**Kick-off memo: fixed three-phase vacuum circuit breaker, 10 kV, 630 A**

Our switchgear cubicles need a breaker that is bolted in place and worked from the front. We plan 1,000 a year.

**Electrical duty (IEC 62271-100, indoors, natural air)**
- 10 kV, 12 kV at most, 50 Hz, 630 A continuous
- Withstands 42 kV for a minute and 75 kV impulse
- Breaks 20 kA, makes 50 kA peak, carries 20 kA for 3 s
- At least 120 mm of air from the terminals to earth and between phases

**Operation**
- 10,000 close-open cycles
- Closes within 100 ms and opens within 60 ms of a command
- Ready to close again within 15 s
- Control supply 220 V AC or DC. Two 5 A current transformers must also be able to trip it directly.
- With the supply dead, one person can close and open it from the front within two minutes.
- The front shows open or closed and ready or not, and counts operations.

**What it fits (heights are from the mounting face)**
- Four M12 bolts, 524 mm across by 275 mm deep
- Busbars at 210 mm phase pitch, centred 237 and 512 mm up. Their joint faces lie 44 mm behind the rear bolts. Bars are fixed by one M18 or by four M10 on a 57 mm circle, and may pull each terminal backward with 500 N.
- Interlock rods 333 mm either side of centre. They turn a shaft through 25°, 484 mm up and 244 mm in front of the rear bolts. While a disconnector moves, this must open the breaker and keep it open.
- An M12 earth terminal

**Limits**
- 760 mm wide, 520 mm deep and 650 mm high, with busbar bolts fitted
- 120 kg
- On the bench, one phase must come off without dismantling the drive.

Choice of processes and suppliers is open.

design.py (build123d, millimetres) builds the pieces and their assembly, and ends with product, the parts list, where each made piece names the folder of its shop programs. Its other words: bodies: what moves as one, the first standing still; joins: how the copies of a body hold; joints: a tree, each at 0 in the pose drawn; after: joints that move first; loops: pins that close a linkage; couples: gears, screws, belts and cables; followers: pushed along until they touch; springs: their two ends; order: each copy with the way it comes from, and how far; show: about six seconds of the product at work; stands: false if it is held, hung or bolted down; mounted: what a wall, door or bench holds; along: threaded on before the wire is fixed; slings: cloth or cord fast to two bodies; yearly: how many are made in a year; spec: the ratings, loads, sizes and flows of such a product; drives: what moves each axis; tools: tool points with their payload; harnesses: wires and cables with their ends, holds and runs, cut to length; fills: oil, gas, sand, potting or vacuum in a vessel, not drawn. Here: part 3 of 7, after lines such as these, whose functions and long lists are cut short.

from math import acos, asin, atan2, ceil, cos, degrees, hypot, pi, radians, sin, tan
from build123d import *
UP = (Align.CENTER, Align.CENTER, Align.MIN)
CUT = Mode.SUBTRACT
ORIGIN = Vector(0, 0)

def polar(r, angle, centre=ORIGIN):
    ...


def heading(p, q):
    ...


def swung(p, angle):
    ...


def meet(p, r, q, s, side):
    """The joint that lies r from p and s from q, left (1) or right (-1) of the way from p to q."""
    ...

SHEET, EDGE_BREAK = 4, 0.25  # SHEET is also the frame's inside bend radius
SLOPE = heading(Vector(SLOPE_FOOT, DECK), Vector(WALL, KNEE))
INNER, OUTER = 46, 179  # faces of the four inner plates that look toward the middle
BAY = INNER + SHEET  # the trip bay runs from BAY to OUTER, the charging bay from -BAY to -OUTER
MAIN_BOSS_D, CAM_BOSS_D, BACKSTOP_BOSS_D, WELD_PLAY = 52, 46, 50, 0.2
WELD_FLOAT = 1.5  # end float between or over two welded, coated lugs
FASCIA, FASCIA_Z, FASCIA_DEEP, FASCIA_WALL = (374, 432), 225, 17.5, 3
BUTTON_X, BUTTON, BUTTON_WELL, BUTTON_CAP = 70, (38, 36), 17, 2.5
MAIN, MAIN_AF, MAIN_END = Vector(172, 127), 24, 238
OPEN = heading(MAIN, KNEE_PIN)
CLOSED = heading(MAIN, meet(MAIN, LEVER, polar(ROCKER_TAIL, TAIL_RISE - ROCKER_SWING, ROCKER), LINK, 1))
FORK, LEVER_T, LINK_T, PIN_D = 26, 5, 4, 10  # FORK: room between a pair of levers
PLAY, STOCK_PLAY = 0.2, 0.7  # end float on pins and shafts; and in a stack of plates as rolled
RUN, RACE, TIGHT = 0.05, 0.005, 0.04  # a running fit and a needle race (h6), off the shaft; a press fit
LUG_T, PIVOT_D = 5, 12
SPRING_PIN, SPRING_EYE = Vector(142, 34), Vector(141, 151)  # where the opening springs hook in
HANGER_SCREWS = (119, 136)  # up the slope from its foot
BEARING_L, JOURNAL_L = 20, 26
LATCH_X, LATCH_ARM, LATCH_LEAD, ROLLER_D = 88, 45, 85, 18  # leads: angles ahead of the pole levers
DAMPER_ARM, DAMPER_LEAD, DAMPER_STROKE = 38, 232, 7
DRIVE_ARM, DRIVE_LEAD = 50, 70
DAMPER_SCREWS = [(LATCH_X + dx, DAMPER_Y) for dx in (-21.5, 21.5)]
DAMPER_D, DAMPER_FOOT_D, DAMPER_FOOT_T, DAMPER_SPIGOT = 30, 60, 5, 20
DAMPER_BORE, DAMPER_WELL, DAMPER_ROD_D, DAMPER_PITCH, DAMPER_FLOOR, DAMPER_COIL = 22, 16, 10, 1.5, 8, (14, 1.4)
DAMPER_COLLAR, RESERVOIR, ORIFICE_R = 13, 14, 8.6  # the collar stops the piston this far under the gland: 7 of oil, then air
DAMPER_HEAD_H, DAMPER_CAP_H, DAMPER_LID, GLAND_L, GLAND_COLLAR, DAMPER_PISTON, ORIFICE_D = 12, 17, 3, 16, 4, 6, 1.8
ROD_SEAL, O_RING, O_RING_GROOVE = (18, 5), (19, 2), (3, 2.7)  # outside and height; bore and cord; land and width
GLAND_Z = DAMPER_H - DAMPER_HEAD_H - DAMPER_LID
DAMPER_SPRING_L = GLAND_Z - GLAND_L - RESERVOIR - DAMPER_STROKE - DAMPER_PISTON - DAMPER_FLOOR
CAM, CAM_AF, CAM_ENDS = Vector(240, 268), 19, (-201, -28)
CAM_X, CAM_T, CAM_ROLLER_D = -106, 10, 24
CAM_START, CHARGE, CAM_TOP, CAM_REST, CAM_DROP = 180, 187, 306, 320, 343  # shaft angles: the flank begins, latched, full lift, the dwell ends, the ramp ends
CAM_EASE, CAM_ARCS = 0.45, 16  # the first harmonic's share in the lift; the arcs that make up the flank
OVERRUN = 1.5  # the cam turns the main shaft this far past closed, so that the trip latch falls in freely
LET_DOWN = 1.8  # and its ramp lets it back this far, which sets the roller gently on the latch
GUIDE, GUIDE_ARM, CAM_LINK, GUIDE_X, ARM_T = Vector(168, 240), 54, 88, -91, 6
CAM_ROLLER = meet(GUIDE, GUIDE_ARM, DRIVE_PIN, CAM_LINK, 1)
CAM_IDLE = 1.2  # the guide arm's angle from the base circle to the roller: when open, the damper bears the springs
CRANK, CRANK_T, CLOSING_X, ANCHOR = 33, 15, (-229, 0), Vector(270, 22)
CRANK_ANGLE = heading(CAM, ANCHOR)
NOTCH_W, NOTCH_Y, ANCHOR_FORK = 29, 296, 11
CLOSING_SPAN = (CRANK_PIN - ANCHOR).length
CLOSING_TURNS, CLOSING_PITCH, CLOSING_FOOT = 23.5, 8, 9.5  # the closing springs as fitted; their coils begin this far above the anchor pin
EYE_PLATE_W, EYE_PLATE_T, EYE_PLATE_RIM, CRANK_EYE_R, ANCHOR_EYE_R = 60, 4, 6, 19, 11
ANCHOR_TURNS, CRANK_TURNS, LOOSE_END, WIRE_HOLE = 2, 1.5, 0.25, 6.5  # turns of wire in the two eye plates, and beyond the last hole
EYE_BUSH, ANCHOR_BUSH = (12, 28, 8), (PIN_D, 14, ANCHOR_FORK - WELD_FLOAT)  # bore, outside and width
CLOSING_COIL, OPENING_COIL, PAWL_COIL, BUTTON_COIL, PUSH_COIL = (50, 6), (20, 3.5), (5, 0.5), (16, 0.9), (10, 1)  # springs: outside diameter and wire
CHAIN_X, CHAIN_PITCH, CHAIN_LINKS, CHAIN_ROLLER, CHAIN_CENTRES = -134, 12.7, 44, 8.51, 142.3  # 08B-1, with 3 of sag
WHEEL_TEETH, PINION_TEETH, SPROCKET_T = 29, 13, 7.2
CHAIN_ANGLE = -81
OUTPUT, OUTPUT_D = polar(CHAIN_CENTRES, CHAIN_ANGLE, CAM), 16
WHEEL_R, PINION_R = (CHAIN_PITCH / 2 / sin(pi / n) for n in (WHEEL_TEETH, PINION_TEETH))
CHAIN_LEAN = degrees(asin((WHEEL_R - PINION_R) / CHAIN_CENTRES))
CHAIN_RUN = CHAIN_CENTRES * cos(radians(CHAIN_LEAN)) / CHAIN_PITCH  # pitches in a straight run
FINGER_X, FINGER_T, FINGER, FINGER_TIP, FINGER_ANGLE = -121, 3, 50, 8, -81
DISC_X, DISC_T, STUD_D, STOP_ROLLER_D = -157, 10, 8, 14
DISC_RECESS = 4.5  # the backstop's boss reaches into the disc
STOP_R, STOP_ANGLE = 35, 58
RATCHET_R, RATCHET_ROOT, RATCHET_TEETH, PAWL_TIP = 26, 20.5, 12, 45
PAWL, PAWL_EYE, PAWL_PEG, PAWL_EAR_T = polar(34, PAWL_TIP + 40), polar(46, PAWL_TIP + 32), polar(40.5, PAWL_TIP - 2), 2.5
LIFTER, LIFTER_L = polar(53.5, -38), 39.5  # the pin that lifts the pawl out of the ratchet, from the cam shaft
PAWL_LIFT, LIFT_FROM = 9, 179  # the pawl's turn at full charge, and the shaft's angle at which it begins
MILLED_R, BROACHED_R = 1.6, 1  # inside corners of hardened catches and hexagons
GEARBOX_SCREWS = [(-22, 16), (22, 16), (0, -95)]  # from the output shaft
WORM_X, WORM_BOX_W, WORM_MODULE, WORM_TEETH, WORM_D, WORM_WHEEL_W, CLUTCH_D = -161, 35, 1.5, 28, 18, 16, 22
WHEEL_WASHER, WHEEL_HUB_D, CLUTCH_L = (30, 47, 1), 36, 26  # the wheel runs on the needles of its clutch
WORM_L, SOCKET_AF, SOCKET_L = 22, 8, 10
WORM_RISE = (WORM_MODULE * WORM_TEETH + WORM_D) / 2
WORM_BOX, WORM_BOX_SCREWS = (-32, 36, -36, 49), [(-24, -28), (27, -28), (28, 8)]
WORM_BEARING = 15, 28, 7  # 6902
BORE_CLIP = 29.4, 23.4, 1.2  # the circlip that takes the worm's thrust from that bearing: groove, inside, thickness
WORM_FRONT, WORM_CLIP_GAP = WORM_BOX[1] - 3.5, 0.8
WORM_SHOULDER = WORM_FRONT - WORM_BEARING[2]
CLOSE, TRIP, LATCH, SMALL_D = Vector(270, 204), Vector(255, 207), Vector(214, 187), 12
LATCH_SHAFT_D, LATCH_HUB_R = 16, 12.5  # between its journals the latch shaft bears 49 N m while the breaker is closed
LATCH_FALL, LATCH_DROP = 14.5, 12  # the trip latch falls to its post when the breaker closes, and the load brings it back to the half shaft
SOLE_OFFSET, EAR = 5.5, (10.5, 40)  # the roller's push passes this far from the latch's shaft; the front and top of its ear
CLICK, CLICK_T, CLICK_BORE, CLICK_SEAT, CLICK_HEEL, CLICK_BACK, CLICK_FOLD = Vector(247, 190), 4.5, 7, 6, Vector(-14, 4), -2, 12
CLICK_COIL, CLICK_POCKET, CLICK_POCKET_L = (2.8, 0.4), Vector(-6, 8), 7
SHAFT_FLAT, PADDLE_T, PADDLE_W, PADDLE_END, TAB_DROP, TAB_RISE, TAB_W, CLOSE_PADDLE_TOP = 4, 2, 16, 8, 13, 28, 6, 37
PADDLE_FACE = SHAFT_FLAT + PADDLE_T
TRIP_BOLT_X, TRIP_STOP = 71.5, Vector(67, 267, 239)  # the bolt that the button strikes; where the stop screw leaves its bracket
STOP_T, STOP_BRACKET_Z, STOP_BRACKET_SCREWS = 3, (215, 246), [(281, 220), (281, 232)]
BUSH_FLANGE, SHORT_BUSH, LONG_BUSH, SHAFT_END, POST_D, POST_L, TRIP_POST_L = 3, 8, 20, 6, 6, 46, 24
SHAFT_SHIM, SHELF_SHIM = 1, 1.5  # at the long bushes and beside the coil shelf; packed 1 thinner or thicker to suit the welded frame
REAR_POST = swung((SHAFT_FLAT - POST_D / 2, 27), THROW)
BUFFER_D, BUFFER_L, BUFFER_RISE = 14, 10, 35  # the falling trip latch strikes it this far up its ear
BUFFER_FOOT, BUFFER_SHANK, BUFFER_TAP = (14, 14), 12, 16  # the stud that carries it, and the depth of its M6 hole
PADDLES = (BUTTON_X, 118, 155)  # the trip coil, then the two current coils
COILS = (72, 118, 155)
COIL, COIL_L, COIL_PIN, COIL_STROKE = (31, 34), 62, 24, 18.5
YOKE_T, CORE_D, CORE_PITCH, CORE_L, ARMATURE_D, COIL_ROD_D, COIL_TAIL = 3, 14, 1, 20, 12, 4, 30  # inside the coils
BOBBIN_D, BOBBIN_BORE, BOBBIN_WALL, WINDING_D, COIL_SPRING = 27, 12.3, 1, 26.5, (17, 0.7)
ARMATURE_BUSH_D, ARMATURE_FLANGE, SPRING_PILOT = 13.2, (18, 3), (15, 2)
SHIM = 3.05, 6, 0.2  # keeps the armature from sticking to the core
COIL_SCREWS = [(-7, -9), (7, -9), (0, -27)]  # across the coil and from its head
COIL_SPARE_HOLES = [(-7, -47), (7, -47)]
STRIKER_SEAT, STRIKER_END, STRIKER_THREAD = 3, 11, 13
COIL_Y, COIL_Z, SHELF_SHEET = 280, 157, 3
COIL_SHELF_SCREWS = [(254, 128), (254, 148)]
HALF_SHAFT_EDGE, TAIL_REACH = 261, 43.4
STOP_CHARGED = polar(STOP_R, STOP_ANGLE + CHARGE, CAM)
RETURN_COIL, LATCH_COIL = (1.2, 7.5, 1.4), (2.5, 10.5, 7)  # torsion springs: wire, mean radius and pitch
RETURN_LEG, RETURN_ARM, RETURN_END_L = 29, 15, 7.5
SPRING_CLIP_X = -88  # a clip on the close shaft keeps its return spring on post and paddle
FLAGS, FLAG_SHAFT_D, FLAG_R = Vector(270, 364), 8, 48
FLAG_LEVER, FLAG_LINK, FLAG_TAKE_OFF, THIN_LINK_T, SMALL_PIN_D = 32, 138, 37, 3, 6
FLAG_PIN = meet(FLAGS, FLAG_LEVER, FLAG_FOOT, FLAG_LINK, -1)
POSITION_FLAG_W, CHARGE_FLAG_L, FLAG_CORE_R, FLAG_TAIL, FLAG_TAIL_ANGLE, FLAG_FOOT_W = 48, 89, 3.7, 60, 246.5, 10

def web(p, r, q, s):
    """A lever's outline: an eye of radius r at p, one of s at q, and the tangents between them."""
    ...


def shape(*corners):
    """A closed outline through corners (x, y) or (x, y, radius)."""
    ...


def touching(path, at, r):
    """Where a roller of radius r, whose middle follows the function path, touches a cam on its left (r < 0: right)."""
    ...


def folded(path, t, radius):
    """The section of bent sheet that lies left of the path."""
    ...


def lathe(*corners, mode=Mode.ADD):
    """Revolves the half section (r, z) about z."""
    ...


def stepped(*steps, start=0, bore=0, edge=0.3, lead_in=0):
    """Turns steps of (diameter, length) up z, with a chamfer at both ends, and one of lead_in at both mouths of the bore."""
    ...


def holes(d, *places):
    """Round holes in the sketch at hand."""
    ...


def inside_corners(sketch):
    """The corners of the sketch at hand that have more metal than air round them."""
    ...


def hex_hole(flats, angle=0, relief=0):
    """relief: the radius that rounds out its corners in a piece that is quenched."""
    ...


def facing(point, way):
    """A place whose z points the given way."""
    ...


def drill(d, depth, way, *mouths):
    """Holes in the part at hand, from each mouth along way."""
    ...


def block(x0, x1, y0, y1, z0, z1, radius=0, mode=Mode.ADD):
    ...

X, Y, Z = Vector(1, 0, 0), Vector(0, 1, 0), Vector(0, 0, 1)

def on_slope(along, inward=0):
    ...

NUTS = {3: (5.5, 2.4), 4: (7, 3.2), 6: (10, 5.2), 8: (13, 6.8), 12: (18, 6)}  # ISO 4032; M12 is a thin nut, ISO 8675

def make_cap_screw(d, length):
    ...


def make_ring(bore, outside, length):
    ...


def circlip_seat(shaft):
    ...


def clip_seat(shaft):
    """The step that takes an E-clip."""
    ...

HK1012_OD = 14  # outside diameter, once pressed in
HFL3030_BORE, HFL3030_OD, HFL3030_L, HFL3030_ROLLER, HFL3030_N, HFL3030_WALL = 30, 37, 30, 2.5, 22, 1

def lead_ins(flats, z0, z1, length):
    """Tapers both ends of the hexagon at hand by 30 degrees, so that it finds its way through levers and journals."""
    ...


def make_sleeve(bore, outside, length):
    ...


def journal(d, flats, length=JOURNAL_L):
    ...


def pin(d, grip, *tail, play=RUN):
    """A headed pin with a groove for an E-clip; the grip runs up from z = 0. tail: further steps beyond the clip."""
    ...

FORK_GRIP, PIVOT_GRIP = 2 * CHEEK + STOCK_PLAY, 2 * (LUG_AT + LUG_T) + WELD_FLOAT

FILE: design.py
SHORT_GRIP, SMALL_GRIP = ANCHOR_FORK + 2 * SHEET + WELD_FLOAT, ARM_T + THIN_LINK_T + 2 * PLAY
CAM_LINKS = (CAM_X - PLAY - LINK_T, CAM_X + CAM_T + PLAY)
DRIVE_GRIP, ROLLER_GRIP = CAM_T + 2 * LINK_T + 3 * PLAY, GUIDE_X + ARM_T + PLAY - CAM_LINKS[0]
LINK_GAP = FORK - 2 * LINK_T - STOCK_PLAY


def make_fork_pin():
    return pin(PIN_D, FORK_GRIP)


def make_latch_pin():
    """The race of the latch roller's needles."""
    return pin(PIN_D, FORK_GRIP, play=RACE)


def make_pivot_pin():
    return pin(PIVOT_D, PIVOT_GRIP)


def make_anchor_pin():
    return pin(PIN_D, SHORT_GRIP)


def make_drive_pin():
    return pin(PIN_D, DRIVE_GRIP)


def make_roller_pin():
    return pin(PIN_D, ROLLER_GRIP, (SMALL_PIN_D, 10.5))  # the tail lifts the position strut


def make_small_pin():
    return pin(SMALL_PIN_D, SMALL_GRIP)


def make_link_spacer():
    return make_sleeve(PIN_D, 16, LINK_GAP)


def make_damper_roller():
    return make_sleeve(PIN_D, ROLLER_D, FORK - 2 * PLAY)


def make_latch_roller():
    """It runs on two needle bearings, so that it throws the trip latch out however long it has stood. Its bore is"""
    return make_sleeve(HK1012_OD - TIGHT / 2, ROLLER_D, FORK - 2 * PLAY)


HANGER_T = 3


def make_spring_hanger():
    """Lies against the slope: x up it from its foot, y toward the poles. The opening spring hooks into its bent-out tongue."""
    eye = swung(SPRING_EYE - on_slope(0), -SLOPE)
    root = Vector(eye.X - eye.Y - SHEET, -SHEET)
    with BuildPart() as hanger:
        extrude(folded([(HANGER_SCREWS[1] + 10, -SHEET), tuple(root)[:2], tuple(polar(8.5, 225, eye))[:2]], HANGER_T, HANGER_T), 10, both=True)
        drill(9, HANGER_T, -Y, *[(s, -SHEET, 0) for s in HANGER_SCREWS])
        drill(8, HANGER_T + 2, polar(1, -45), polar(1, 135, eye))
    return hanger.part


# ---------------------------------------------------------------- oil damper: it brakes the last of the opening stroke, and its head on its cap is the open stop
def make_damper_foot():
    with BuildPart() as foot:
        with BuildSketch():
            Circle(DAMPER_FOOT_D / 2)
            holes(DAMPER_SPIGOT + WELD_PLAY, ORIGIN)
            holes(6.6, *[(x - LATCH_X, 0) for x, _ in DAMPER_SCREWS])
        extrude(amount=DAMPER_FOOT_T)
    return foot.part


def make_damper_body():
    rim = GLAND_Z - GLAND_COLLAR
    with BuildPart() as body:  # the spigot is plug-welded into the foot; M30 x 1.5 at the top
        stepped((DAMPER_SPIGOT, DAMPER_FOOT_T - 2), (DAMPER_D, rim - DAMPER_FOOT_T), start=2, edge=1)
        drill(DAMPER_BORE, rim - DAMPER_FLOOR - DAMPER_SPRING_L + 2, -Z, Z * rim)
        drill(DAMPER_WELL, rim - DAMPER_FLOOR, -Z, Z * rim)
    return body.part

def make_damper_gland():
    """Its top is z = 0. It guides the rod, and holds the O-ring and the rod seal."""
    land, wide = O_RING_GROOVE
    with BuildPart() as gland:
        stepped((DAMPER_BORE - RUN, land), (O_RING[0], wide), (DAMPER_BORE - RUN, GLAND_L - GLAND_COLLAR - land - wide), (DAMPER_D - 3, GLAND_COLLAR), start=-GLAND_L, bore=DAMPER_ROD_D, edge=0.6)
        drill(ROD_SEAL[0], ROD_SEAL[1] + 1, -Z, ORIGIN)
    return gland.part


def make_damper_cap():
    """Its lid lies on the gland at z = 0."""
    skirt = DAMPER_CAP_H - DAMPER_LID
    with BuildPart() as cap:
        stepped((DAMPER_D + 6, DAMPER_CAP_H), start=-skirt, bore=DAMPER_ROD_D + 0.3, edge=0.8)
        drill(DAMPER_D - 1.6, skirt, -Z, ORIGIN)
        drill(DAMPER_D, skirt - GLAND_COLLAR + 1.5, Z, -Z * skirt)
        drill(3, DAMPER_LID, Z, *[(0, side * 11.5) for side in (-1, 1)])  # for a pin spanner
    return cap.part


def make_damper_rod():
    """The shoulder for its head is z = 0. The piston never leaves the oil, which passes it by two orifices."""
    shank = DAMPER_LID + GLAND_L + DAMPER_STROKE
    with BuildPart() as rod:
        stepped((DAMPER_BORE - 2 * RUN, DAMPER_PISTON), (DAMPER_COLLAR, RESERVOIR), (DAMPER_ROD_D - RUN, shank), (4.6, 2), (6, 5), start=-shank - RESERVOIR - DAMPER_PISTON, edge=0.5)
        drill(ORIFICE_D, DAMPER_PISTON, -Z, *[(0, side * ORIFICE_R, -shank - RESERVOIR) for side in (-1, 1)])
    return rod.part


def make_damper_head():
    with BuildPart() as head:
        stepped((ROLLER_D, DAMPER_HEAD_H), edge=0.5)
        drill(6, DAMPER_HEAD_H - 2.5, Z, ORIGIN)
    return head.part


def make_rod_seal():
    """A U-cup as fitted, with its heel on z = 0."""
    r, wide, high = DAMPER_ROD_D / 2, (ROD_SEAL[0] - DAMPER_ROD_D) / 2, ROD_SEAL[1]
    lip = [(0.3, 1), (0.12, 1), (0, 0.82), (0.05, 0.4), (0.02, 0.06), (0.07, 0)]  # shares of its width and height
    with BuildPart() as seal:
        lathe((r + wide / 2, 0.55 * high, 0.1 * wide), *[(r + u * wide, v * high) for u, v in lip], *[(r + (1 - u) * wide, v * high) for u, v in lip[::-1]])
    return seal.part


def make_o_ring(bore, cord):
    with BuildPart() as ring:
        Torus((bore + cord) / 2, cord / 2)
    return ring.part


# ================================================================ cam shaft
CRANKS = (CAM_ENDS[0], CAM_ENDS[1] - CRANK_T)


def make_cam_shaft():
    length = CAM_ENDS[1] - CAM_ENDS[0]
    with BuildPart() as shaft:
        with BuildSketch():
            RegularPolygon(CAM_AF / 2, 6, major_radius=False)
        extrude(amount=length)
        lead_ins(CAM_AF, 0, length, 3.5)
        drill(6, CAM_AF, Y, *[(0, -CAM_AF / 2, z) for z in (CRANK_T / 2, length - CRANK_T / 2)])
    return shaft.part


def make_cam_journal():
    return journal(30, CAM_AF)


def make_backstop_journal():
    """The backstop's rollers lock on it as soon as the cam shaft would run back: at the top of its swing after closing, and at any part charge."""
    return journal(HFL3030_BORE, CAM_AF, DISC_X + DISC_RECESS - CRANKS[0] - CRANK_T)


def make_cam_spacer():
    return make_sleeve(22.2, 28, CRANKS[1] - JOURNAL_L - CAM_X - CAM_T)


def make_finger_spacer():
    return make_sleeve(22.2, 28, CAM_X - FINGER_X - FINGER_T)


def make_crank():
    with BuildPart() as crank:
        with BuildSketch():
            add(web(ORIGIN, 20, (CRANK, 0), 12))
            hex_hole(CAM_AF)
            holes(14, (CRANK, 0))
        extrude(amount=CRANK_T)
        drill(6, 44, Y, (0, -22, CRANK_T / 2))
    return crank.part


CRANK_NECK = CLOSING_X[1] - CAM_ENDS[1] - EYE_BUSH[2] / 2 - PLAY / 2
CLOSING_L = CLOSING_TURNS * CLOSING_PITCH + CLOSING_COIL[1]


def make_crank_pin():
    bore, _, wide = EYE_BUSH
    with BuildPart() as crank_pin:
        stepped((14.04, CRANK_T), (17, CRANK_NECK), (bore - RUN, wide + PLAY), (6.4, 1.5), (8, 9.5), start=-CRANK_T, edge=0.6)
    return crank_pin.part


def closing_wire(turns):
    """The middle of a closing spring's wire, so many turns from its lower end."""
    outside, wire = CLOSING_COIL
    return polar((outside - wire) / 2, 360 * (turns - LOOSE_END)) + Z * (wire / 2 + turns * CLOSING_PITCH)


def make_closing_spring():
    """Right-handed, with plain ends that are screwed through the holes of two eye plates.
    19.5 turns work: 8 N/mm, 200 N discharged and 725 N charged. The pair stores 61 J."""
    with BuildPart() as spring:
        with BuildLine() as coils:
            for k in range(round(2 * CLOSING_TURNS)):  # half turns
                start, end = closing_wire(k / 2), closing_wire((k + 1) / 2)
                TangentArc(start, end, tangent=Z.cross(start))
        with BuildSketch(Plane(closing_wire(0), z_dir=Z.cross(closing_wire(0)))):
            Circle(CLOSING_COIL[1] / 2)
        sweep(path=coils.wire())
    return spring.part


def eye_plate(eye_r, bore, pin_at, first_turn, turns):
    """y runs from its pin along the spring; pin_at is the pin's place on the spring's axis. Its end slants with the wire, and passes between two turns."""
    passes = [closing_wire(first_turn + k / 2) for k in range(round(2 * turns) + 1)]
    seats = sorted((Vector(p.X, abs(p.Z - pin_at)) for p in passes), key=lambda seat: seat.Y)
    half, shoulder, last, slant = EYE_PLATE_W / 2, seats[0].Y - EYE_PLATE_RIM, seats[-1], seats[-1] - seats[-2]
    end = lambda x: last.Y + CLOSING_PITCH - WIRE_HOLE / 2 + (x - last.X) * slant.Y / slant.X
    with BuildPart() as plate:
        with BuildSketch() as outline:
            add(shape((-half, shoulder, 3), (half, shoulder, 3), (half, end(half), 3), (-half, end(-half), 3)))
            Rectangle(2 * eye_r, shoulder, align=(Align.CENTER, Align.MIN))
            Circle(eye_r)
            fillet(inside_corners(outline), 5)
            holes(bore, ORIGIN)
            holes(WIRE_HOLE, *seats)
        extrude(amount=EYE_PLATE_T)
    return plate.part


def make_anchor_eye_plate():
    return eye_plate(ANCHOR_EYE_R, ANCHOR_BUSH[1], -CLOSING_FOOT, LOOSE_END, ANCHOR_TURNS)


def make_crank_eye_plate():
    return eye_plate(CRANK_EYE_R, EYE_BUSH[1], CLOSING_SPAN - CLOSING_FOOT, CLOSING_TURNS - LOOSE_END - CRANK_TURNS, CRANK_TURNS)


def make_eye_bush():
    """Pressed into the crank eye plate; it runs on the crank pin."""
    bore, outside, wide = EYE_BUSH
    return make_sleeve(bore, outside + TIGHT, wide)


def make_anchor_bush():
    """Pressed into the anchor eye plate, which it keeps midway between the lugs."""
    bore, outside, wide = ANCHOR_BUSH
    return make_sleeve(bore, outside + TIGHT, wide)


def lifted_roller(angle):
    """Where the cam puts its roller at this angle of the shaft. The lift slackens halfway, so that the contacts close at 0.8 m/s."""
    turn = 2 * pi * min(max((angle - CAM_START) / (CAM_TOP - CAM_START), 0), 1)
    lift = (turn - CAM_EASE * sin(turn) - (1 - CAM_EASE) * sin(2 * turn) / 2) / (2 * pi)
    back = LET_DOWN * max(angle - CAM_REST, 0) / (CAM_DROP - CAM_REST)
    roller = meet(GUIDE, GUIDE_ARM, polar(DRIVE_ARM, CLOSED - OVERRUN + back + DRIVE_LEAD, MAIN), CAM_LINK, 1)
    low, top = heading(GUIDE, CAM_ROLLER) + CAM_IDLE, heading(GUIDE, roller)
    return polar(GUIDE_ARM, low + lift * (top - low), GUIDE)


def make_cam():
    """Base circle, flank, a dwell in which the trip latch falls, a ramp that hands it the load, then a drop that leaves the roller free to return. Its outline is"""
    rim = lambda angle: touching(lambda a: swung(lifted_roller(a) - CAM, -a), angle, -CAM_ROLLER_D / 2 - 0.02)
    flank = [rim(CAM_START + (CAM_TOP - CAM_START) * k / (2 * CAM_ARCS)) for k in range(2 * CAM_ARCS + 1)]
    brink = rim(CAM_DROP)
    root = brink.normalized() * flank[0].length
    with BuildPart() as cam:
        with BuildSketch() as outline:
            with BuildLine():
                ThreePointArc(root, rim(CAM_START / 2), flank[0])
                for k in range(CAM_ARCS):
                    ThreePointArc(*flank[2 * k:2 * k + 3])
                ThreePointArc(flank[-1], rim((CAM_TOP + CAM_REST) / 2), rim(CAM_REST))
                ThreePointArc(rim(CAM_REST), rim((CAM_REST + CAM_DROP) / 2), brink)
                Line(brink, root)
            make_face()
            fillet(outline.vertices().sort_by_distance(root)[0], 5)
            fillet(outline.vertices().sort_by_distance(brink)[0], 2)
            hex_hole(CAM_AF, CRANK_ANGLE, BROACHED_R)
        extrude(amount=CAM_T, dir=Z)
    return cam.part


def make_cam_roller():
    return make_sleeve(PIN_D, CAM_ROLLER_D, CAM_T)


def arm_stud(x, t):
    """Bolted to the motor plate; it carries an arm of thickness t at x."""
    with BuildPart() as stud:
        stepped((8, 14), (16, -x - t - BAY - PLAY / 2), (PIN_D - RUN, t + PLAY), clip_seat(PIN_D), (PIN_D - RUN, 1.5), start=-14)
    return stud.part


def make_guide_stud():
    return arm_stud(GUIDE_X, ARM_T)


def make_flag_finger():
    with BuildPart() as finger:
        with BuildSketch():
            add(web(ORIGIN, 17, polar(FINGER, FINGER_ANGLE), FINGER_TIP))
            hex_hole(CAM_AF, CRANK_ANGLE)
        extrude(amount=FINGER_T)
    return finger.part


def make_drive_disc():
    with BuildPart() as disc:
        stepped((88, DISC_T), edge=0.6)
        drill(BACKSTOP_BOSS_D + 3, DISC_RECESS, Z, ORIGIN)
        with BuildSketch():
            RegularPolygon((CAM_AF + RUN) / 2, 6, major_radius=False, rotation=CRANK_ANGLE)
        extrude(amount=DISC_T, mode=CUT)
        drill(STUD_D - 1, DISC_T, Z, PAWL, polar(STOP_R, STOP_ANGLE))
        drill(2.5, DISC_T, Z, PAWL_PEG)
    return disc.part


def make_disc_stud():
    with BuildPart() as stud:
        stepped((STUD_D - 0.97, DISC_T - 0.5), (STUD_D - RUN, ARM_T + 2 * PLAY), (12, 2), start=0.5 - DISC_T)
    return stud.part


def make_stop_roller():
    return make_sleeve(STUD_D, STOP_ROLLER_D, ARM_T)


def make_pawl():
    """Just past dead centre its tail runs under the lifter: the nose leaves the ratchet, and motor and hand crank run free."""
    nose = [polar(r, PAWL_TIP + a) - PAWL for r, a in ((RATCHET_R - 2.5, 0.1), (28, 0.1), (37, 31), (29, 34))]
    lifter = lambda angle: swung(swung(LIFTER, -angle) - PAWL, -PAWL_LIFT * (angle - LIFT_FROM) / (CHARGE - LIFT_FROM))
    toe, ramp, crest = (touching(lifter, angle, -POST_D / 2) for angle in (LIFT_FROM - 3, LIFT_FROM + 3, CHARGE + 1))
    with BuildPart() as pawl:
        with BuildSketch() as outline:
            Circle(7)
            add(shape(*nose))
            fillet(inside_corners(outline), MILLED_R)
        extrude(amount=ARM_T)
        with BuildSketch() as ear:  # the tail, and the ear for the spring's peg, are thin
            with BuildLine():
                ThreePointArc(toe, ramp, crest)
                Polyline(crest, (0, 3), (0, -4), crest + Vector(1, -8), toe + Vector(3.5, 0), toe)
            make_face()
            Circle(7)
            add(web(ORIGIN, 3.5, PAWL_EYE - PAWL, 2.2))
            fillet(inside_corners(ear), MILLED_R)
            holes(2, PAWL_EYE - PAWL)
        extrude(amount=PAWL_EAR_T)
        drill(STUD_D, ARM_T, Z, ORIGIN)
    return pawl.part


RATCHET_X = DISC_X + DISC_T + PLAY
RATCHET_T = CHAIN_X - SPROCKET_T / 2 - RATCHET_X
WHEEL_ANGLE = CHAIN_ANGLE + 90 - CHAIN_LEAN  # a roller's seat lies where the chain leaves
PINION_ANGLE = WHEEL_ANGLE + CHAIN_RUN % 1 * 360 / PINION_TEETH


def wheel_seat(over=0.0):
    """Round with two flats."""
    with BuildSketch() as seat:
        Circle(20 + over / 2)
        Rectangle(37, 50, mode=Mode.INTERSECT)
    return seat.sketch


def make_ratchet_hub():
    with BuildPart() as hub:
        teeth = [(polar(r, PAWL_TIP - WHEEL_ANGLE + k * 360 / RATCHET_TEETH), radius) for k in range(RATCHET_TEETH) for r, radius in ((RATCHET_R, 0), (RATCHET_ROOT, MILLED_R))]
        extrude(shape(*[(p.X, p.Y, radius) for p, radius in teeth]), RATCHET_T, dir=Z)
        extrude(wheel_seat(TIGHT), JOURNAL_L - 2 * PLAY)
        drill(30 + RUN, JOURNAL_L, Z, ORIGIN)
    return hub.part


def sprocket_teeth(n):
    """The toothed plate for chain 08B-1 (ISO 606), about z = 0, with a roller's seat on +x."""
    r = CHAIN_PITCH / 2 / sin(pi / n)
    seat, wrap = 0.51 * CHAIN_ROLLER + 0.05, 62 - 45 / n
    edge = polar(seat, 180 - wrap, Vector(r, 0))
    tip = polar(5, 90 - wrap - 6, edge)
    with BuildSketch(Plane.XY.offset(-SPROCKET_T / 2)) as plate:
        with BuildLine():
            for k in range(n):
                a, b, c, d = (swung(p, k * 360 / n) for p in ((tip.X, -tip.Y), (edge.X, -edge.Y), edge, tip))
                RadiusArc(a, b, -24)
                ThreePointArc(b, polar(r - seat, k * 360 / n), c)
                RadiusArc(c, d, -24)
                Line(d, swung(a, 360 / n))
        make_face()
    return plate.sketch


def make_chain_wheel():
    with BuildPart() as wheel:
        extrude(sprocket_teeth(WHEEL_TEETH), SPROCKET_T, dir=Z)
        extrude(wheel_seat(), SPROCKET_T, both=True, mode=CUT)
    return wheel.part


PINION_PIN = 13  # from the chain's middle


def make_chain_pinion():
    with BuildPart() as pinion:
        extrude(sprocket_teeth(PINION_TEETH), SPROCKET_T, dir=Z)
        stepped((28, PINION_PIN + 6), edge=0.6)
        Cylinder(OUTPUT_D / 2, 50, mode=CUT)
        drill(5, 30, X, (-15, 0, PINION_PIN))
    return pinion.part


def make_chain():
    """The wheel turns about the origin, the pinion about x = CHAIN_CENTRES."""
    wrap, far = PINION_TEETH * (0.5 - CHAIN_LEAN / 180), Vector(CHAIN_CENTRES, 0)
    pins = []
    for s in range(CHAIN_LINKS):
        if s < CHAIN_RUN:
            pins.append(polar(s * CHAIN_PITCH, -CHAIN_LEAN, polar(WHEEL_R, 90 - CHAIN_LEAN)))
        elif s < CHAIN_RUN + wrap:
            pins.append(polar(PINION_R, 90 - CHAIN_LEAN - (s - CHAIN_RUN) * 360 / PINION_TEETH, far))
        elif s < 2 * CHAIN_RUN + wrap:
            pins.append(polar((s - CHAIN_RUN - wrap) * CHAIN_PITCH, 180 + CHAIN_LEAN, polar(PINION_R, CHAIN_LEAN - 90, far)))
        else:
            pins.append(polar(WHEEL_R, 90 - CHAIN_LEAN + (CHAIN_LINKS - s) * 360 / WHEEL_TEETH))
    links = [Location((p + q) / 2, (0, 0, heading(p, q))) for p, q in zip(pins, pins[1:] + pins[:1])]
    with BuildSketch() as plate:
        SlotCenterToCenter(CHAIN_PITCH, 11.8)
        holes(CHAIN_PITCH, (0, 11), (0, -11))
    with BuildPart() as chain:
        with BuildSketch():
            with Locations(*pins):
                Circle(CHAIN_ROLLER / 2)
        extrude(amount=3.9)
        for z, t, places in ((3.9, 1.6, links[::2]), (5.7, 1.55, links[1::2])):
            with BuildSketch(Plane.XY.offset(z)):
                with Locations(*places):
                    add(plate.sketch)
            extrude(amount=t)
        with Locations(*pins):
            Cylinder(4.45 / 2, 8.5, align=UP)
        mirror(about=Plane.XY)
    return chain.part


# ================================================================ motor and hand drive
GEARBOX_W, GEARBOX_LOW, GEARBOX_SEAM, MOTOR_DROP, MOTOR_D, MOTOR_L = 43, 28, 12, 77, 68, 98


def make_gear_motor_case():
    """Its mounting face lies on z = 0, and the output shaft points down z."""
    r, end_cap = MOTOR_D / 2, MOTOR_L - 14
    with BuildPart() as motor:  # flange, barrel and end cap
        lathe((0, 0), (r - 1, 0), (r - 1, 5, 1), (r - 3, 5), (r - 3, 7), (r, 7, 1), (r, end_cap - 0.5), (r - 0.6, end_cap), (r, end_cap + 0.5), (r, MOTOR_L, 3), (0, MOTOR_L))
    with BuildPart() as case:
        block(-35.4, 35.4, -110.4, 26.4, -GEARBOX_LOW, 0, 9.4)
        for z0, z1 in ((-GEARBOX_LOW, -GEARBOX_SEAM - 0.6), (-GEARBOX_SEAM, 0)):  # housing and lid
            block(-36, 36, -111, 27, z0, z1, 10)
        block(-27, 36, -40, 27, -GEARBOX_W, -GEARBOX_LOW, 10)
        fillet(case.edges().group_by(Axis.Z)[0], 1.5)
        with Locations(facing((0, -MOTOR_DROP, -GEARBOX_LOW), -Z)):
            add(motor.part)
        with Locations(*[facing((x, 19, -GEARBOX_W), -Z) for x in (-19, 28)]):
            add(make_cap_screw(5, 10))
        drill(OUTPUT_D + RUN, 30, Z, (0, 0, -GEARBOX_W))
        drill(30, 10.2, Z, (0, 0, -25.1))
        drill(6, 14, -Z, *GEARBOX_SCREWS)
    return case.part


def make_gear_motor_shaft():
    with BuildPart() as shaft:  # hardened and ground to h6: the clutch's rollers run on it
        stepped((OUTPUT_D - 0.01, 102.5), (29, 10), start=-127.5, edge=0.8)
        drill(5, 30, X, (-15, 0, CHAIN_X + PINION_PIN + BAY))
    return shaft.part


WORM_AT = WORM_X + OUTER  # from the face of the worm box that lies on the plate
CLUTCH_AT = WHEEL_WASHER[2] + PLAY
WHEEL_POCKET = CLUTCH_AT + CLUTCH_L + PLAY + BUSH_FLANGE


def make_worm_box():
    with BuildPart() as box:  # the plate closes the wheel's pocket
        block(*WORM_BOX, 0, WORM_BOX_W, 3)
        drill(48, WHEEL_POCKET, Z, ORIGIN)
        drill(OUTPUT_D + 6, WORM_BOX_W, Z, ORIGIN)
        for d, depth in ((22, WORM_BOX[1] + 20), (WORM_BEARING[1] - TIGHT / 2, WORM_BOX[1] - WORM_SHOULDER)):  # room for the worm, and its front bearing
            drill(d, depth, -X, (WORM_BOX[1], WORM_RISE, WORM_AT))
        drill(BORE_CLIP[0], BORE_CLIP[2] + 0.1, X, (WORM_FRONT, WORM_RISE, WORM_AT))
        drill(10, 20, X, (WORM_BOX[0], WORM_RISE, WORM_AT))
        drill(6, 16, Z, *WORM_BOX_SCREWS)
    return box.part


def worm_blank():
    (bore, _, wide), groove, tips = WORM_BEARING, clip_seat(10), WORM_D + 2 * WORM_MODULE
    seat, ring = bore + TIGHT / 4, circlip_seat(bore)
    with BuildPart() as blank:
        stepped((10 - RUN, 1.5), groove, (10 - RUN, -WORM_BOX[0] - 20 + WORM_CLIP_GAP), (14, 9), (tips, WORM_L), (14, 8), (tips, WORM_SHOULDER - 21), (bore + 3, 2),
                (seat, wide), ring, (seat, WORM_BOX[1] + 4 - WORM_FRONT - ring[1]), start=WORM_BOX[0] - WORM_CLIP_GAP - groove[1] - 1.5)
        drill(SOCKET_AF, SOCKET_L + 2, -Z, (0, 0, WORM_BOX[1] + 4))
    return blank.part


def make_worm():
    """One start, left hand, so that the crank charges clockwise. It meshes at z = 0, on its +x side."""
    lead, root, tip = pi * WORM_MODULE, WORM_D / 2 - 1.25 * WORM_MODULE, WORM_D / 2 + WORM_MODULE
    half = lambda r: lead / 4 + 0.06 + (r - WORM_D / 2) * tan(radians(20))
    section = Plane.XZ * shape((root, -half(root)), (tip + 0.3, -half(tip + 0.3)), (tip + 0.3, half(tip + 0.3)), (root, half(root)))
    turn = Solid.sweep(section.face(), Wire([Edge.make_helix(lead, lead, WORM_D / 2, lefthand=True)]), is_frenet=True)
    with BuildPart() as worm:
        add(worm_blank())
        for k in range(-3, 3):
            with Locations((0, 0, k * lead)):
                add(turn, mode=CUT)
        with BuildSketch(Plane.XY.offset(WORM_BOX[1] + 4)):  # socket for the hand crank
            RegularPolygon(SOCKET_AF / 2 + 0.02, 6, major_radius=False)
        extrude(amount=-SOCKET_L, mode=CUT)
    return worm.part


def worm_wheel_hub():
    with BuildPart() as hub:  # N6 for the clutch, which carries 17 N m at most
        stepped((WHEEL_HUB_D, CLUTCH_L), start=CLUTCH_AT - WORM_AT, bore=CLUTCH_D - TIGHT / 2)
    return hub.part


def make_worm_wheel():
    """A helical wheel about z = 0, with a tooth on +x."""
    r = WORM_MODULE * WORM_TEETH / 2
    base, root, tip = r * cos(radians(20)), r - 1.25 * WORM_MODULE, r + WORM_MODULE
    involute = lambda at: tan(acos(min(base / at, 1))) - acos(min(base / at, 1))
    half = lambda at: degrees((pi * WORM_MODULE / 2 - 0.12) / (2 * r) + involute(r) - involute(at))
    twist = -degrees(WORM_WHEEL_W * WORM_MODULE / WORM_D / r)
    with BuildSketch(Plane.XY.offset(-WORM_WHEEL_W / 2)) as teeth:
        with BuildLine():
            for k in range(WORM_TEETH):
                a, step = k * 360 / WORM_TEETH - twist / 2, 360 / WORM_TEETH
                for side in (-1, 1):
                    Line(polar(root, a + side * half(base)), polar(base, a + side * half(base)))
                    ThreePointArc(*[polar(at, a + side * half(at)) for at in (base, r, tip)])
                Line(polar(tip, a - half(tip)), polar(tip, a + half(tip)))
                Line(polar(root, a + half(base)), polar(root, a + step - half(base)))
        make_face()
    with BuildPart() as wheel:
        add(Solid.extrude_linear_with_rotation(teeth.sketch.face(), (0, 0, -WORM_WHEEL_W / 2), (0, 0, WORM_WHEEL_W), twist))
        Cylinder(WHEEL_HUB_D / 2 - 1, WORM_WHEEL_W + 2, mode=CUT)
        add(worm_wheel_hub())
    return wheel.part


def make_worm_bearing_inner_ring():
    bore, _, wide = WORM_BEARING
    with BuildPart() as ring:
        stepped((19.2, wide), bore=bore, edge=0.1, lead_in=0.3)
    return ring.part


def make_worm_bearing_outer_ring():
    _, outside, wide = WORM_BEARING
    with BuildPart() as ring:  # with its two shields
        stepped((outside, wide), bore=19.3)
        for z, way in ((0, Z), (wide, -Z)):
            drill(24, 0.3, way, Z * z)
    return ring.part


def make_roller_clutch():
    return make_sleeve(OUTPUT_D, CLUTCH_D, CLUTCH_L)


# ================================================================ latches, paddles and coils
BUSH_SPAN = (INNER - BUSH_FLANGE + SHORT_BUSH + PLAY / 2, OUTER + SHEET + BUSH_FLANGE - LONG_BUSH - SHAFT_SHIM - 1.5 * PLAY)  # over a small shaft's clips or shoulders
CLOSE_LATCH_X = DISC_X - 0.4 - ARM_T
LATCH_T, CLICK_SPRING_AT = 8, 5.3
BUFFER_X = LATCH_X - BUFFER_L / 2


def plain_shaft(side):
    """A shaft with two clip grooves for the bay on this side. It passes between its plates, and the long bush goes over its end last."""
    groove, d, (inner, outer) = clip_seat(SMALL_D), SMALL_D - RUN, BUSH_SPAN
    steps = (d, SHAFT_END), groove, (d, outer - inner - 2 * groove[1]), groove, (d, SHAFT_END + SHAFT_SHIM)
    with BuildPart() as shaft:
        stepped(*steps[::side], start=(inner if side > 0 else -outer - SHAFT_SHIM) - SHAFT_END)
    return shaft.part


def paddle_seats(*places, wide=PADDLE_W):
    for z in places:
        block(SHAFT_FLAT, SMALL_D, -SMALL_D, SMALL_D, z - wide / 2 - 0.1, z + wide / 2 + 0.1, mode=CUT)
        drill(4, SMALL_D, -X, (SHAFT_FLAT, 0, z))


def make_trip_shaft():
    """z counts from the breaker's middle, as on the next two. The latch's click passes where half of it is milled away; that catch is hardened to 52 HRC."""
    with BuildPart() as shaft:
        add(plain_shaft(1))
        paddle_seats(*PADDLES)
        with Locations(Location((0, 0, LATCH_X), (0, 0, HALF_SHAFT_EDGE))):
            Box(2 * SMALL_D, SMALL_D, LATCH_T + 2, align=(Align.CENTER, Align.MAX, Align.CENTER), mode=CUT)
    return shaft.part


def make_latch_shaft():
    """Hardened and tempered; its shoulders set its end float."""
    end = SMALL_D - RUN, SHAFT_END
    with BuildPart() as shaft:
        stepped(end, (LATCH_SHAFT_D - RUN, BUSH_SPAN[1] - BUSH_SPAN[0]), (end[0], SHAFT_END + SHAFT_SHIM), start=BUSH_SPAN[0] - SHAFT_END)
        drill(3, LATCH_SHAFT_D, X, (-LATCH_SHAFT_D / 2, 0, LATCH_X))
    return shaft.part


def close_shaft_blank():
    groove, wide = clip_seat(SMALL_D)
    with BuildPart() as shaft:
        add(plain_shaft(-1))
        with Locations(Z * (SPRING_CLIP_X - wide)):
            add(make_ring(groove, SMALL_D, wide), mode=CUT)
    return shaft.part


def make_close_shaft():
    with BuildPart() as shaft:
        add(close_shaft_blank())
        paddle_seats(1 - BUTTON_X, wide=22)
        way = polar(1, heading(CLOSE, STOP_CHARGED) - 90)
        drill(3, SMALL_D, way, Z * (CLOSE_LATCH_X + ARM_T / 2) - way * SMALL_D / 2)
    return shaft.part


def make_close_latch():
    reach = (STOP_CHARGED - CLOSE).length - STOP_ROLLER_D / 2 - 0.02
    with BuildPart() as latch:  # its end is an arc about the shaft, so that the roller's push doesn't turn it
        with BuildSketch():
            add(web(ORIGIN, 11, (reach, 0), 4))
            Circle(reach, mode=Mode.INTERSECT)
            holes(SMALL_D, ORIGIN)
        extrude(amount=ARM_T)
        drill(3, 26, Y, (0, -13, ARM_T / 2))
    return latch.part


LATCH_PIN_ANGLE = -25
CLICK_TIP = meet(LATCH, TAIL_REACH, TRIP, SMALL_D / 2, -1) - CLICK


def on_latch(point):
    """The point of the trip latch that comes to this place when the breaker is closed."""
    return swung(point - LATCH, LATCH_DROP)


CLICK_PLACE = Location(on_latch(CLICK), (0, 0, LATCH_DROP))


def make_trip_latch():
    """A prop whose sole is an arc beside its shaft, a tail that carries the click, and an ear for its spring and its stop. Its sole and flank are"""
    roller, centre = polar(LATCH_ARM, CLOSED + LATCH_LEAD, MAIN), LATCH + X * SOLE_OFFSET
    sole = polar(ROLLER_D / 2, heading(roller, centre), roller)
    path = LATCH_ARM + ROLLER_D / 2 + 0.02  # the roller sweeps this far from the main shaft
    hub, wall, ledge, top = LATCH - CLICK, CLICK_HEEL.X - 2, CLICK_HEEL.Y, CLICK_TIP.Y
    with BuildPart() as latch:
        with BuildSketch() as outline:
            add(shape((-9, -4), polar(path - 1, OPEN + LATCH_LEAD + 5, MAIN) - LATCH, on_latch(sole + Vector(-2, -0.2)), on_latch(sole + Vector(6, -1)), (10, -3)))
            with Locations(on_latch(centre)):
                Circle((sole - centre).length, mode=Mode.INTERSECT)
            Circle(LATCH_HUB_R)
            with Locations(CLICK_PLACE):
                add(shape(hub - Y * 8, (6, -6, 5.9), (6, 6, 5.9), (CLICK_POCKET.X, 6), (CLICK_POCKET.X, top), (wall, top), hub + Y * 5))
            add(shape((SHAFT_FLAT, 0), (EAR[0], 0), (*EAR, 1), (SHAFT_FLAT, EAR[1])))
            fillet(inside_corners(outline), MILLED_R)
            holes(2 * path, MAIN - LATCH)
            holes(LATCH_SHAFT_D, ORIGIN)
            holes(CLICK_SEAT, on_latch(CLICK))
        extrude(amount=LATCH_T)
        with BuildSketch(Plane.XY.offset(LATCH_T)):  # the click lies in this step, with its heel under the ledge
            with Locations(CLICK_PLACE):
                add(shape((wall, -12), (12, -12), (12, 12), (CLICK_POCKET.X, 12), (CLICK_POCKET.X, ledge), (wall, ledge, MILLED_R)))
        extrude(amount=-CLICK_T, mode=CUT)
        drill(3, CLICK_POCKET_L, polar(-1, LATCH_DROP), on_latch(CLICK + CLICK_POCKET) + Z * CLICK_SPRING_AT)
        drill(3, 2 * LATCH_HUB_R + 6, polar(1, LATCH_PIN_ANGLE), polar(-LATCH_HUB_R - 3, LATCH_PIN_ANGLE) + Z * LATCH_T / 2)
    return latch.part


def make_latch_click():
    """It folds back as the falling latch takes it past the half shaft, and snaps out under it."""
    with BuildPart() as click:
        with BuildSketch():
            add(shape(CLICK_HEEL, (CLICK_HEEL.X, 0, 1), (4.5, -8, 5.5), CLICK_TIP, (CLICK_BACK, CLICK_TIP.Y), (CLICK_BACK, CLICK_HEEL.Y, 2.5)))
            holes(CLICK_BORE, ORIGIN)
        extrude(amount=CLICK_T)
    return click.part


def make_click_stud():
    with BuildPart() as stud:  # pressed into the latch up to its shoulder
        stepped((CLICK_BORE + 3, 1.5), (CLICK_BORE - RUN, CLICK_T + PLAY / 2), (CLICK_SEAT + TIGHT / 2, LATCH_T - CLICK_T), start=-1.5)
    return stud.part


def paddle(path, wide=PADDLE_W):
    """A strip that is screwed to a flat of its shaft, which lies along z."""
    with BuildPart() as strip:
        extrude(folded(path, PADDLE_T, PADDLE_T), wide / 2, both=True)
        drill(4.5, PADDLE_T, X, (SHAFT_FLAT, 0, 0))
    return strip.part

def make_paddle_extension():
    """Clamped under the trip coil's paddle. Its finger rests on the stop screw, and the interlock presses its tab"""
    half, slot, tab = PADDLE_W / 2, PADDLE_W / 2 - TAB_W, TAB_RISE - PADDLE_T
    with BuildPart() as extension:
        add(paddle([(-30, tab), (SHAFT_FLAT, tab), (SHAFT_FLAT, -PADDLE_END)]))
        block(-30, PADDLE_FACE, tab - 1.5 * PADDLE_T, TAB_RISE, -half, slot, mode=CUT)
        block(SHAFT_FLAT, PADDLE_FACE, PADDLE_END, TRIP_STOP.Z - TRIP.Y + 4, -half, slot - PADDLE_T)
        drill(6.4, PADDLE_T, X, (SHAFT_FLAT, FASCIA_Z - TRIP.Y, TRIP_BOLT_X - BUTTON_X))
    return extension.part


def make_stop_bracket():
    """x and y as in the breaker, z from the stop screw, which sets how far the half shaft laps the latch's tail."""
    low, top = (z - TRIP_STOP.Z for z in STOP_BRACKET_Z)
    end, back = TRIP_STOP.X + 10, TRIP_STOP.Y
    with BuildPart() as bracket:
        extrude(Plane.XY.offset(low) * folded([(BAY, STOP_BRACKET_SCREWS[0][0] + 7), (BAY, back), (end, back)], STOP_T, STOP_T), top - low, dir=Z)
        extrude(Plane.XZ.offset(-back) * shape((BAY + 13, low), (end, low), (end, -7), (BAY + 13, -7, 3)), STOP_T, dir=Y, mode=CUT)  # the button's stem passes here
        drill(4, STOP_T, Y, (TRIP_STOP.X, back, 0))
        drill(4, STOP_T, X, *[(BAY, y, z - TRIP_STOP.Z) for y, z in STOP_BRACKET_SCREWS])
    return bracket.part


def make_coil_paddle():
    return paddle([(SHAFT_FLAT, PADDLE_END), (SHAFT_FLAT, -TAB_DROP), (31, -TAB_DROP)])


def make_close_paddle():
    return paddle([(SHAFT_FLAT, CLOSE_PADDLE_TOP), (SHAFT_FLAT, -42)], 22)


def headed_post(length):
    with BuildPart() as post:
        stepped((POST_D + 3, 2), (POST_D + TIGHT, SHEET), (POST_D - RUN, length - SHEET), start=-2)
    return post.part


def make_stop_post():
    return headed_post(POST_L)


def make_trip_post():
    """Stops the half shaft's finger, and ends short of the tab that the interlock presses."""
    return headed_post(TRIP_POST_L)


def make_buffer_stud():
    """Its foot is screwed to the trip plate."""
    with BuildPart() as stud:
        stepped(BUFFER_FOOT, (BUFFER_SHANK, BUFFER_X - BAY - BUFFER_FOOT[1]), (POST_D, BUFFER_L + PLAY), clip_seat(POST_D), (POST_D, 1.5))
        drill(6, BUFFER_TAP, Z, ORIGIN)
    return stud.part


def make_latch_buffer():
    """Polyurethane of 90 Shore A: it takes the trip latch's blow at each closing."""
    return make_ring(POST_D, BUFFER_D, BUFFER_L)


def make_pawl_lifter():
    """Reaches from the worm plate over the pawl's tail, and ends short of the chain."""
    return headed_post(LIFTER_L)


def torsion_layout(wire, r, pitch):
    """Where a torsion spring's bent end lies, the angles at which its coil starts and ends, and the coil's length."""
    hook = Vector(SHAFT_FLAT - wire / 2, RETURN_ARM)
    start = heading(ORIGIN, REAR_POST) + degrees(acos((r + (POST_D - RUN + wire) / 2) / REAR_POST.length))
    end = heading(ORIGIN, hook) - degrees(acos(r / hook.length))
    return hook, start, end, pitch * (4 + (end - start) / 360)


def torsion_spring(wire, r, pitch):
    """The straight leg bears on a post, the bent one behind a paddle."""
    hook, start, end, length = torsion_layout(wire, r, pitch)
    with BuildPart() as spring:
        with BuildLine() as path:
            coil = Edge.make_helix(pitch, length, r).rotate(Axis.Z, start)
            Line(coil @ 0 - (coil % 0) * RETURN_LEG, coil @ 0)
            add(coil)
            bend = coil @ 1 + (coil % 1) * (hook - polar(r, end)).length
            FilletPolyline(coil @ 1, bend, bend + Z * RETURN_END_L, radius=2 * wire)
        with BuildSketch(Plane(coil @ 0 - (coil % 0) * RETURN_LEG, z_dir=coil % 0)):
            Circle(wire / 2)
        sweep(path=path.wire())
    return spring.part


def make_return_spring():
    return torsion_spring(*RETURN_COIL)


def make_latch_spring():
    """Throws the trip latch in while the cam dwells. Its open coils reach the trip plate, which keeps its bent end behind the ear."""
    return torsion_spring(*LATCH_COIL)


BOBBIN_L, STRIKER_FOOT = COIL_L - 2 * YOKE_T, -YOKE_T - CORE_L - COIL_STROKE
ARMATURE_TOP, STRIKER_TIP_L = STRIKER_FOOT - SHIM[2], COIL_PIN - NUTS[4][1]
ARMATURE_SPRING_L = COIL_TAIL - ARMATURE_FLANGE[1]


def make_coil_yoke():
    """The iron path of a push solenoid: the striker leaves its head at z = 0, and it is screwed on by its +y face."""
    wide, deep = COIL[0] / 2, COIL[1] / 2
    with BuildPart() as yoke:
        extrude(Plane.YZ * folded([(-deep, -COIL_L), (deep, -COIL_L), (deep, 0), (-deep, 0)], YOKE_T, 2), wide, both=True)
        drill(CORE_D, YOKE_T, -Z, ORIGIN)
        drill(ARMATURE_BUSH_D, YOKE_T, Z, (0, 0, -COIL_L))
        drill(4, YOKE_T, -Y, *[(x, deep, z) for x, z in (*COIL_SCREWS, *COIL_SPARE_HOLES)])
    return yoke.part


def make_coil_core():
    with BuildPart() as core:  # the fixed pole, which also guides the striker; a pin spanner screws it into the yoke, M14 x 1
        stepped((BOBBIN_BORE - 0.1, CORE_L), (CORE_D, YOKE_T), start=-CORE_L - YOKE_T, bore=COIL_ROD_D + 0.1)
        drill(1.5, 2, -Z, *[(side * 4.7, 0) for side in (-1, 1)])
    return core.part


def make_bobbin():
    half, bore, r = BOBBIN_L / 2 - 0.05, BOBBIN_BORE / 2, BOBBIN_D / 2
    barrel, cheek = bore + BOBBIN_WALL + 0.2, half - 1.5
    with BuildPart() as bobbin:
        lathe((bore, 0), (bore + 0.26, -half), (r, -half), (r, -cheek - 0.1), (barrel, -cheek), (barrel, cheek), (r, cheek + 0.1), (r, half), (bore + 0.26, half))
        for side in (-1, 1):  # bevels that lie in the yoke's bends, and keep it from turning
            extrude(Plane.YZ * shape((r - 1.6, side * half), (r, side * (half - 0.75)), (r, side * half)), r, both=True, mode=CUT)
    return bobbin.part


def make_winding():
    with BuildPart() as winding:
        with BuildSketch():
            Circle(WINDING_D / 2)
            Circle(BOBBIN_BORE / 2 + BOBBIN_WALL + 0.22, mode=CUT)
        extrude(amount=BOBBIN_L / 2 - 1.6, both=True)
    return winding.part


def make_armature():
    """Its pole face lies on z = 0. It passes through the yoke at its full diameter, so that no face of it is pulled backward."""
    steps = (ARMATURE_D, 1.5), clip_seat(ARMATURE_D), (ARMATURE_D, COIL_TAIL + COIL_L + ARMATURE_TOP)
    with BuildPart() as armature:
        stepped(*steps, start=-sum(length for _, length in steps))
        drill(STRIKER_SEAT, 11, -Z, ORIGIN)
    return armature.part


def make_armature_bush():
    with BuildPart() as bush:  # brass keeps the armature off the yoke's iron
        stepped(SPRING_PILOT, ARMATURE_FLANGE, (ARMATURE_BUSH_D + TIGHT / 2, YOKE_T), start=-ARMATURE_FLANGE[1] - SPRING_PILOT[1], bore=ARMATURE_D + 0.1, edge=0.15)
    return bush.part


def make_striker():
    """z counts from the yoke's head. It is pressed into the armature; its M4 end carries the tip and the nut, which rests on the core."""
    with BuildPart() as striker:
        stepped((STRIKER_SEAT + TIGHT / 2, 8), (COIL_ROD_D, STRIKER_END - STRIKER_FOOT), start=STRIKER_FOOT - 8, edge=0.4)
    return striker.part


def make_striker_tip():
    with BuildPart() as tip:  # locked against the nut that sets the stroke
        with BuildSketch():
            RegularPolygon(NUTS[4][0] / 2, 6, major_radius=False)
        extrude(amount=STRIKER_TIP_L)
        lathe((0, 0), (4.5, 0), (4.5, STRIKER_TIP_L - 3), (1.5, STRIKER_TIP_L, 2.5), (0, STRIKER_TIP_L), mode=Mode.INTERSECT)
        drill(4, 10, Z, ORIGIN)
    return tip.part


def make_coil_shelf():
    """A channel across the trip bay; its underside is z = 0."""
    face, back = COIL_Y + COIL[1] / 2 + SHELF_SHEET, COIL_SHELF_SCREWS[0][0] - 9
    with BuildPart() as shelf:
        extrude(folded([(OUTER - SHELF_SHIM, back), (OUTER - SHELF_SHIM, face), (BAY, face), (BAY, back)], SHELF_SHEET, SHELF_SHEET), 40, dir=Z)
        drill(4.5, SHELF_SHEET, -Y, *[(x + dx, face, 39 + dz) for x in COILS for dx, dz in COIL_SCREWS])
        drill(5, OUTER - BAY, X, *[(BAY, y, z - COIL_Z + 39) for y, z in COIL_SHELF_SCREWS])
    return shelf.part


# ================================================================ flags, switches, board
FLAG_LINK_X = GUIDE_X + ARM_T + PLAY
FLAG_LEVER_X = FLAG_LINK_X + THIN_LINK_T + PLAY
FLAG_PIN_X = 14  # the position flag's cross pin


def make_flag_shaft():
    groove, d, first = clip_seat(FLAG_SHAFT_D), FLAG_SHAFT_D - RUN, -BAY - PLAY / 2
    with BuildPart() as shaft:  # a clip on each side of the motor plate
        stepped((d, first - groove[1] - FLAG_LEVER_X), groove, (d, SHEET + PLAY), groove, (d, 2 * INNER - 1), start=FLAG_LEVER_X)
        drill(2.5, FLAG_SHAFT_D, Y, *[(0, -FLAG_SHAFT_D / 2, z) for z in (FLAG_LEVER_X + ARM_T / 2, FLAG_PIN_X)])
    return shaft.part


def make_flag_stud():
    with BuildPart() as stud:  # carries the charge flag and its spring
        stepped((6, 11), (FLAG_SHAFT_D - RUN, CHARGE_FLAG_L + 2 * PLAY), clip_seat(FLAG_SHAFT_D), (FLAG_SHAFT_D - RUN, 6.5), start=-11)
    return stud.part


def make_flag_lever():
    eye = FLAG_PIN - FLAGS
    with BuildPart() as lever:
        with BuildSketch():
            add(web(ORIGIN, 8, eye, 6))
            holes(FLAG_SHAFT_D, ORIGIN)
            holes(SMALL_PIN_D, eye)
        extrude(amount=ARM_T)
        drill(2.5, 20, Y, (0, -10, ARM_T / 2))
    return lever.part
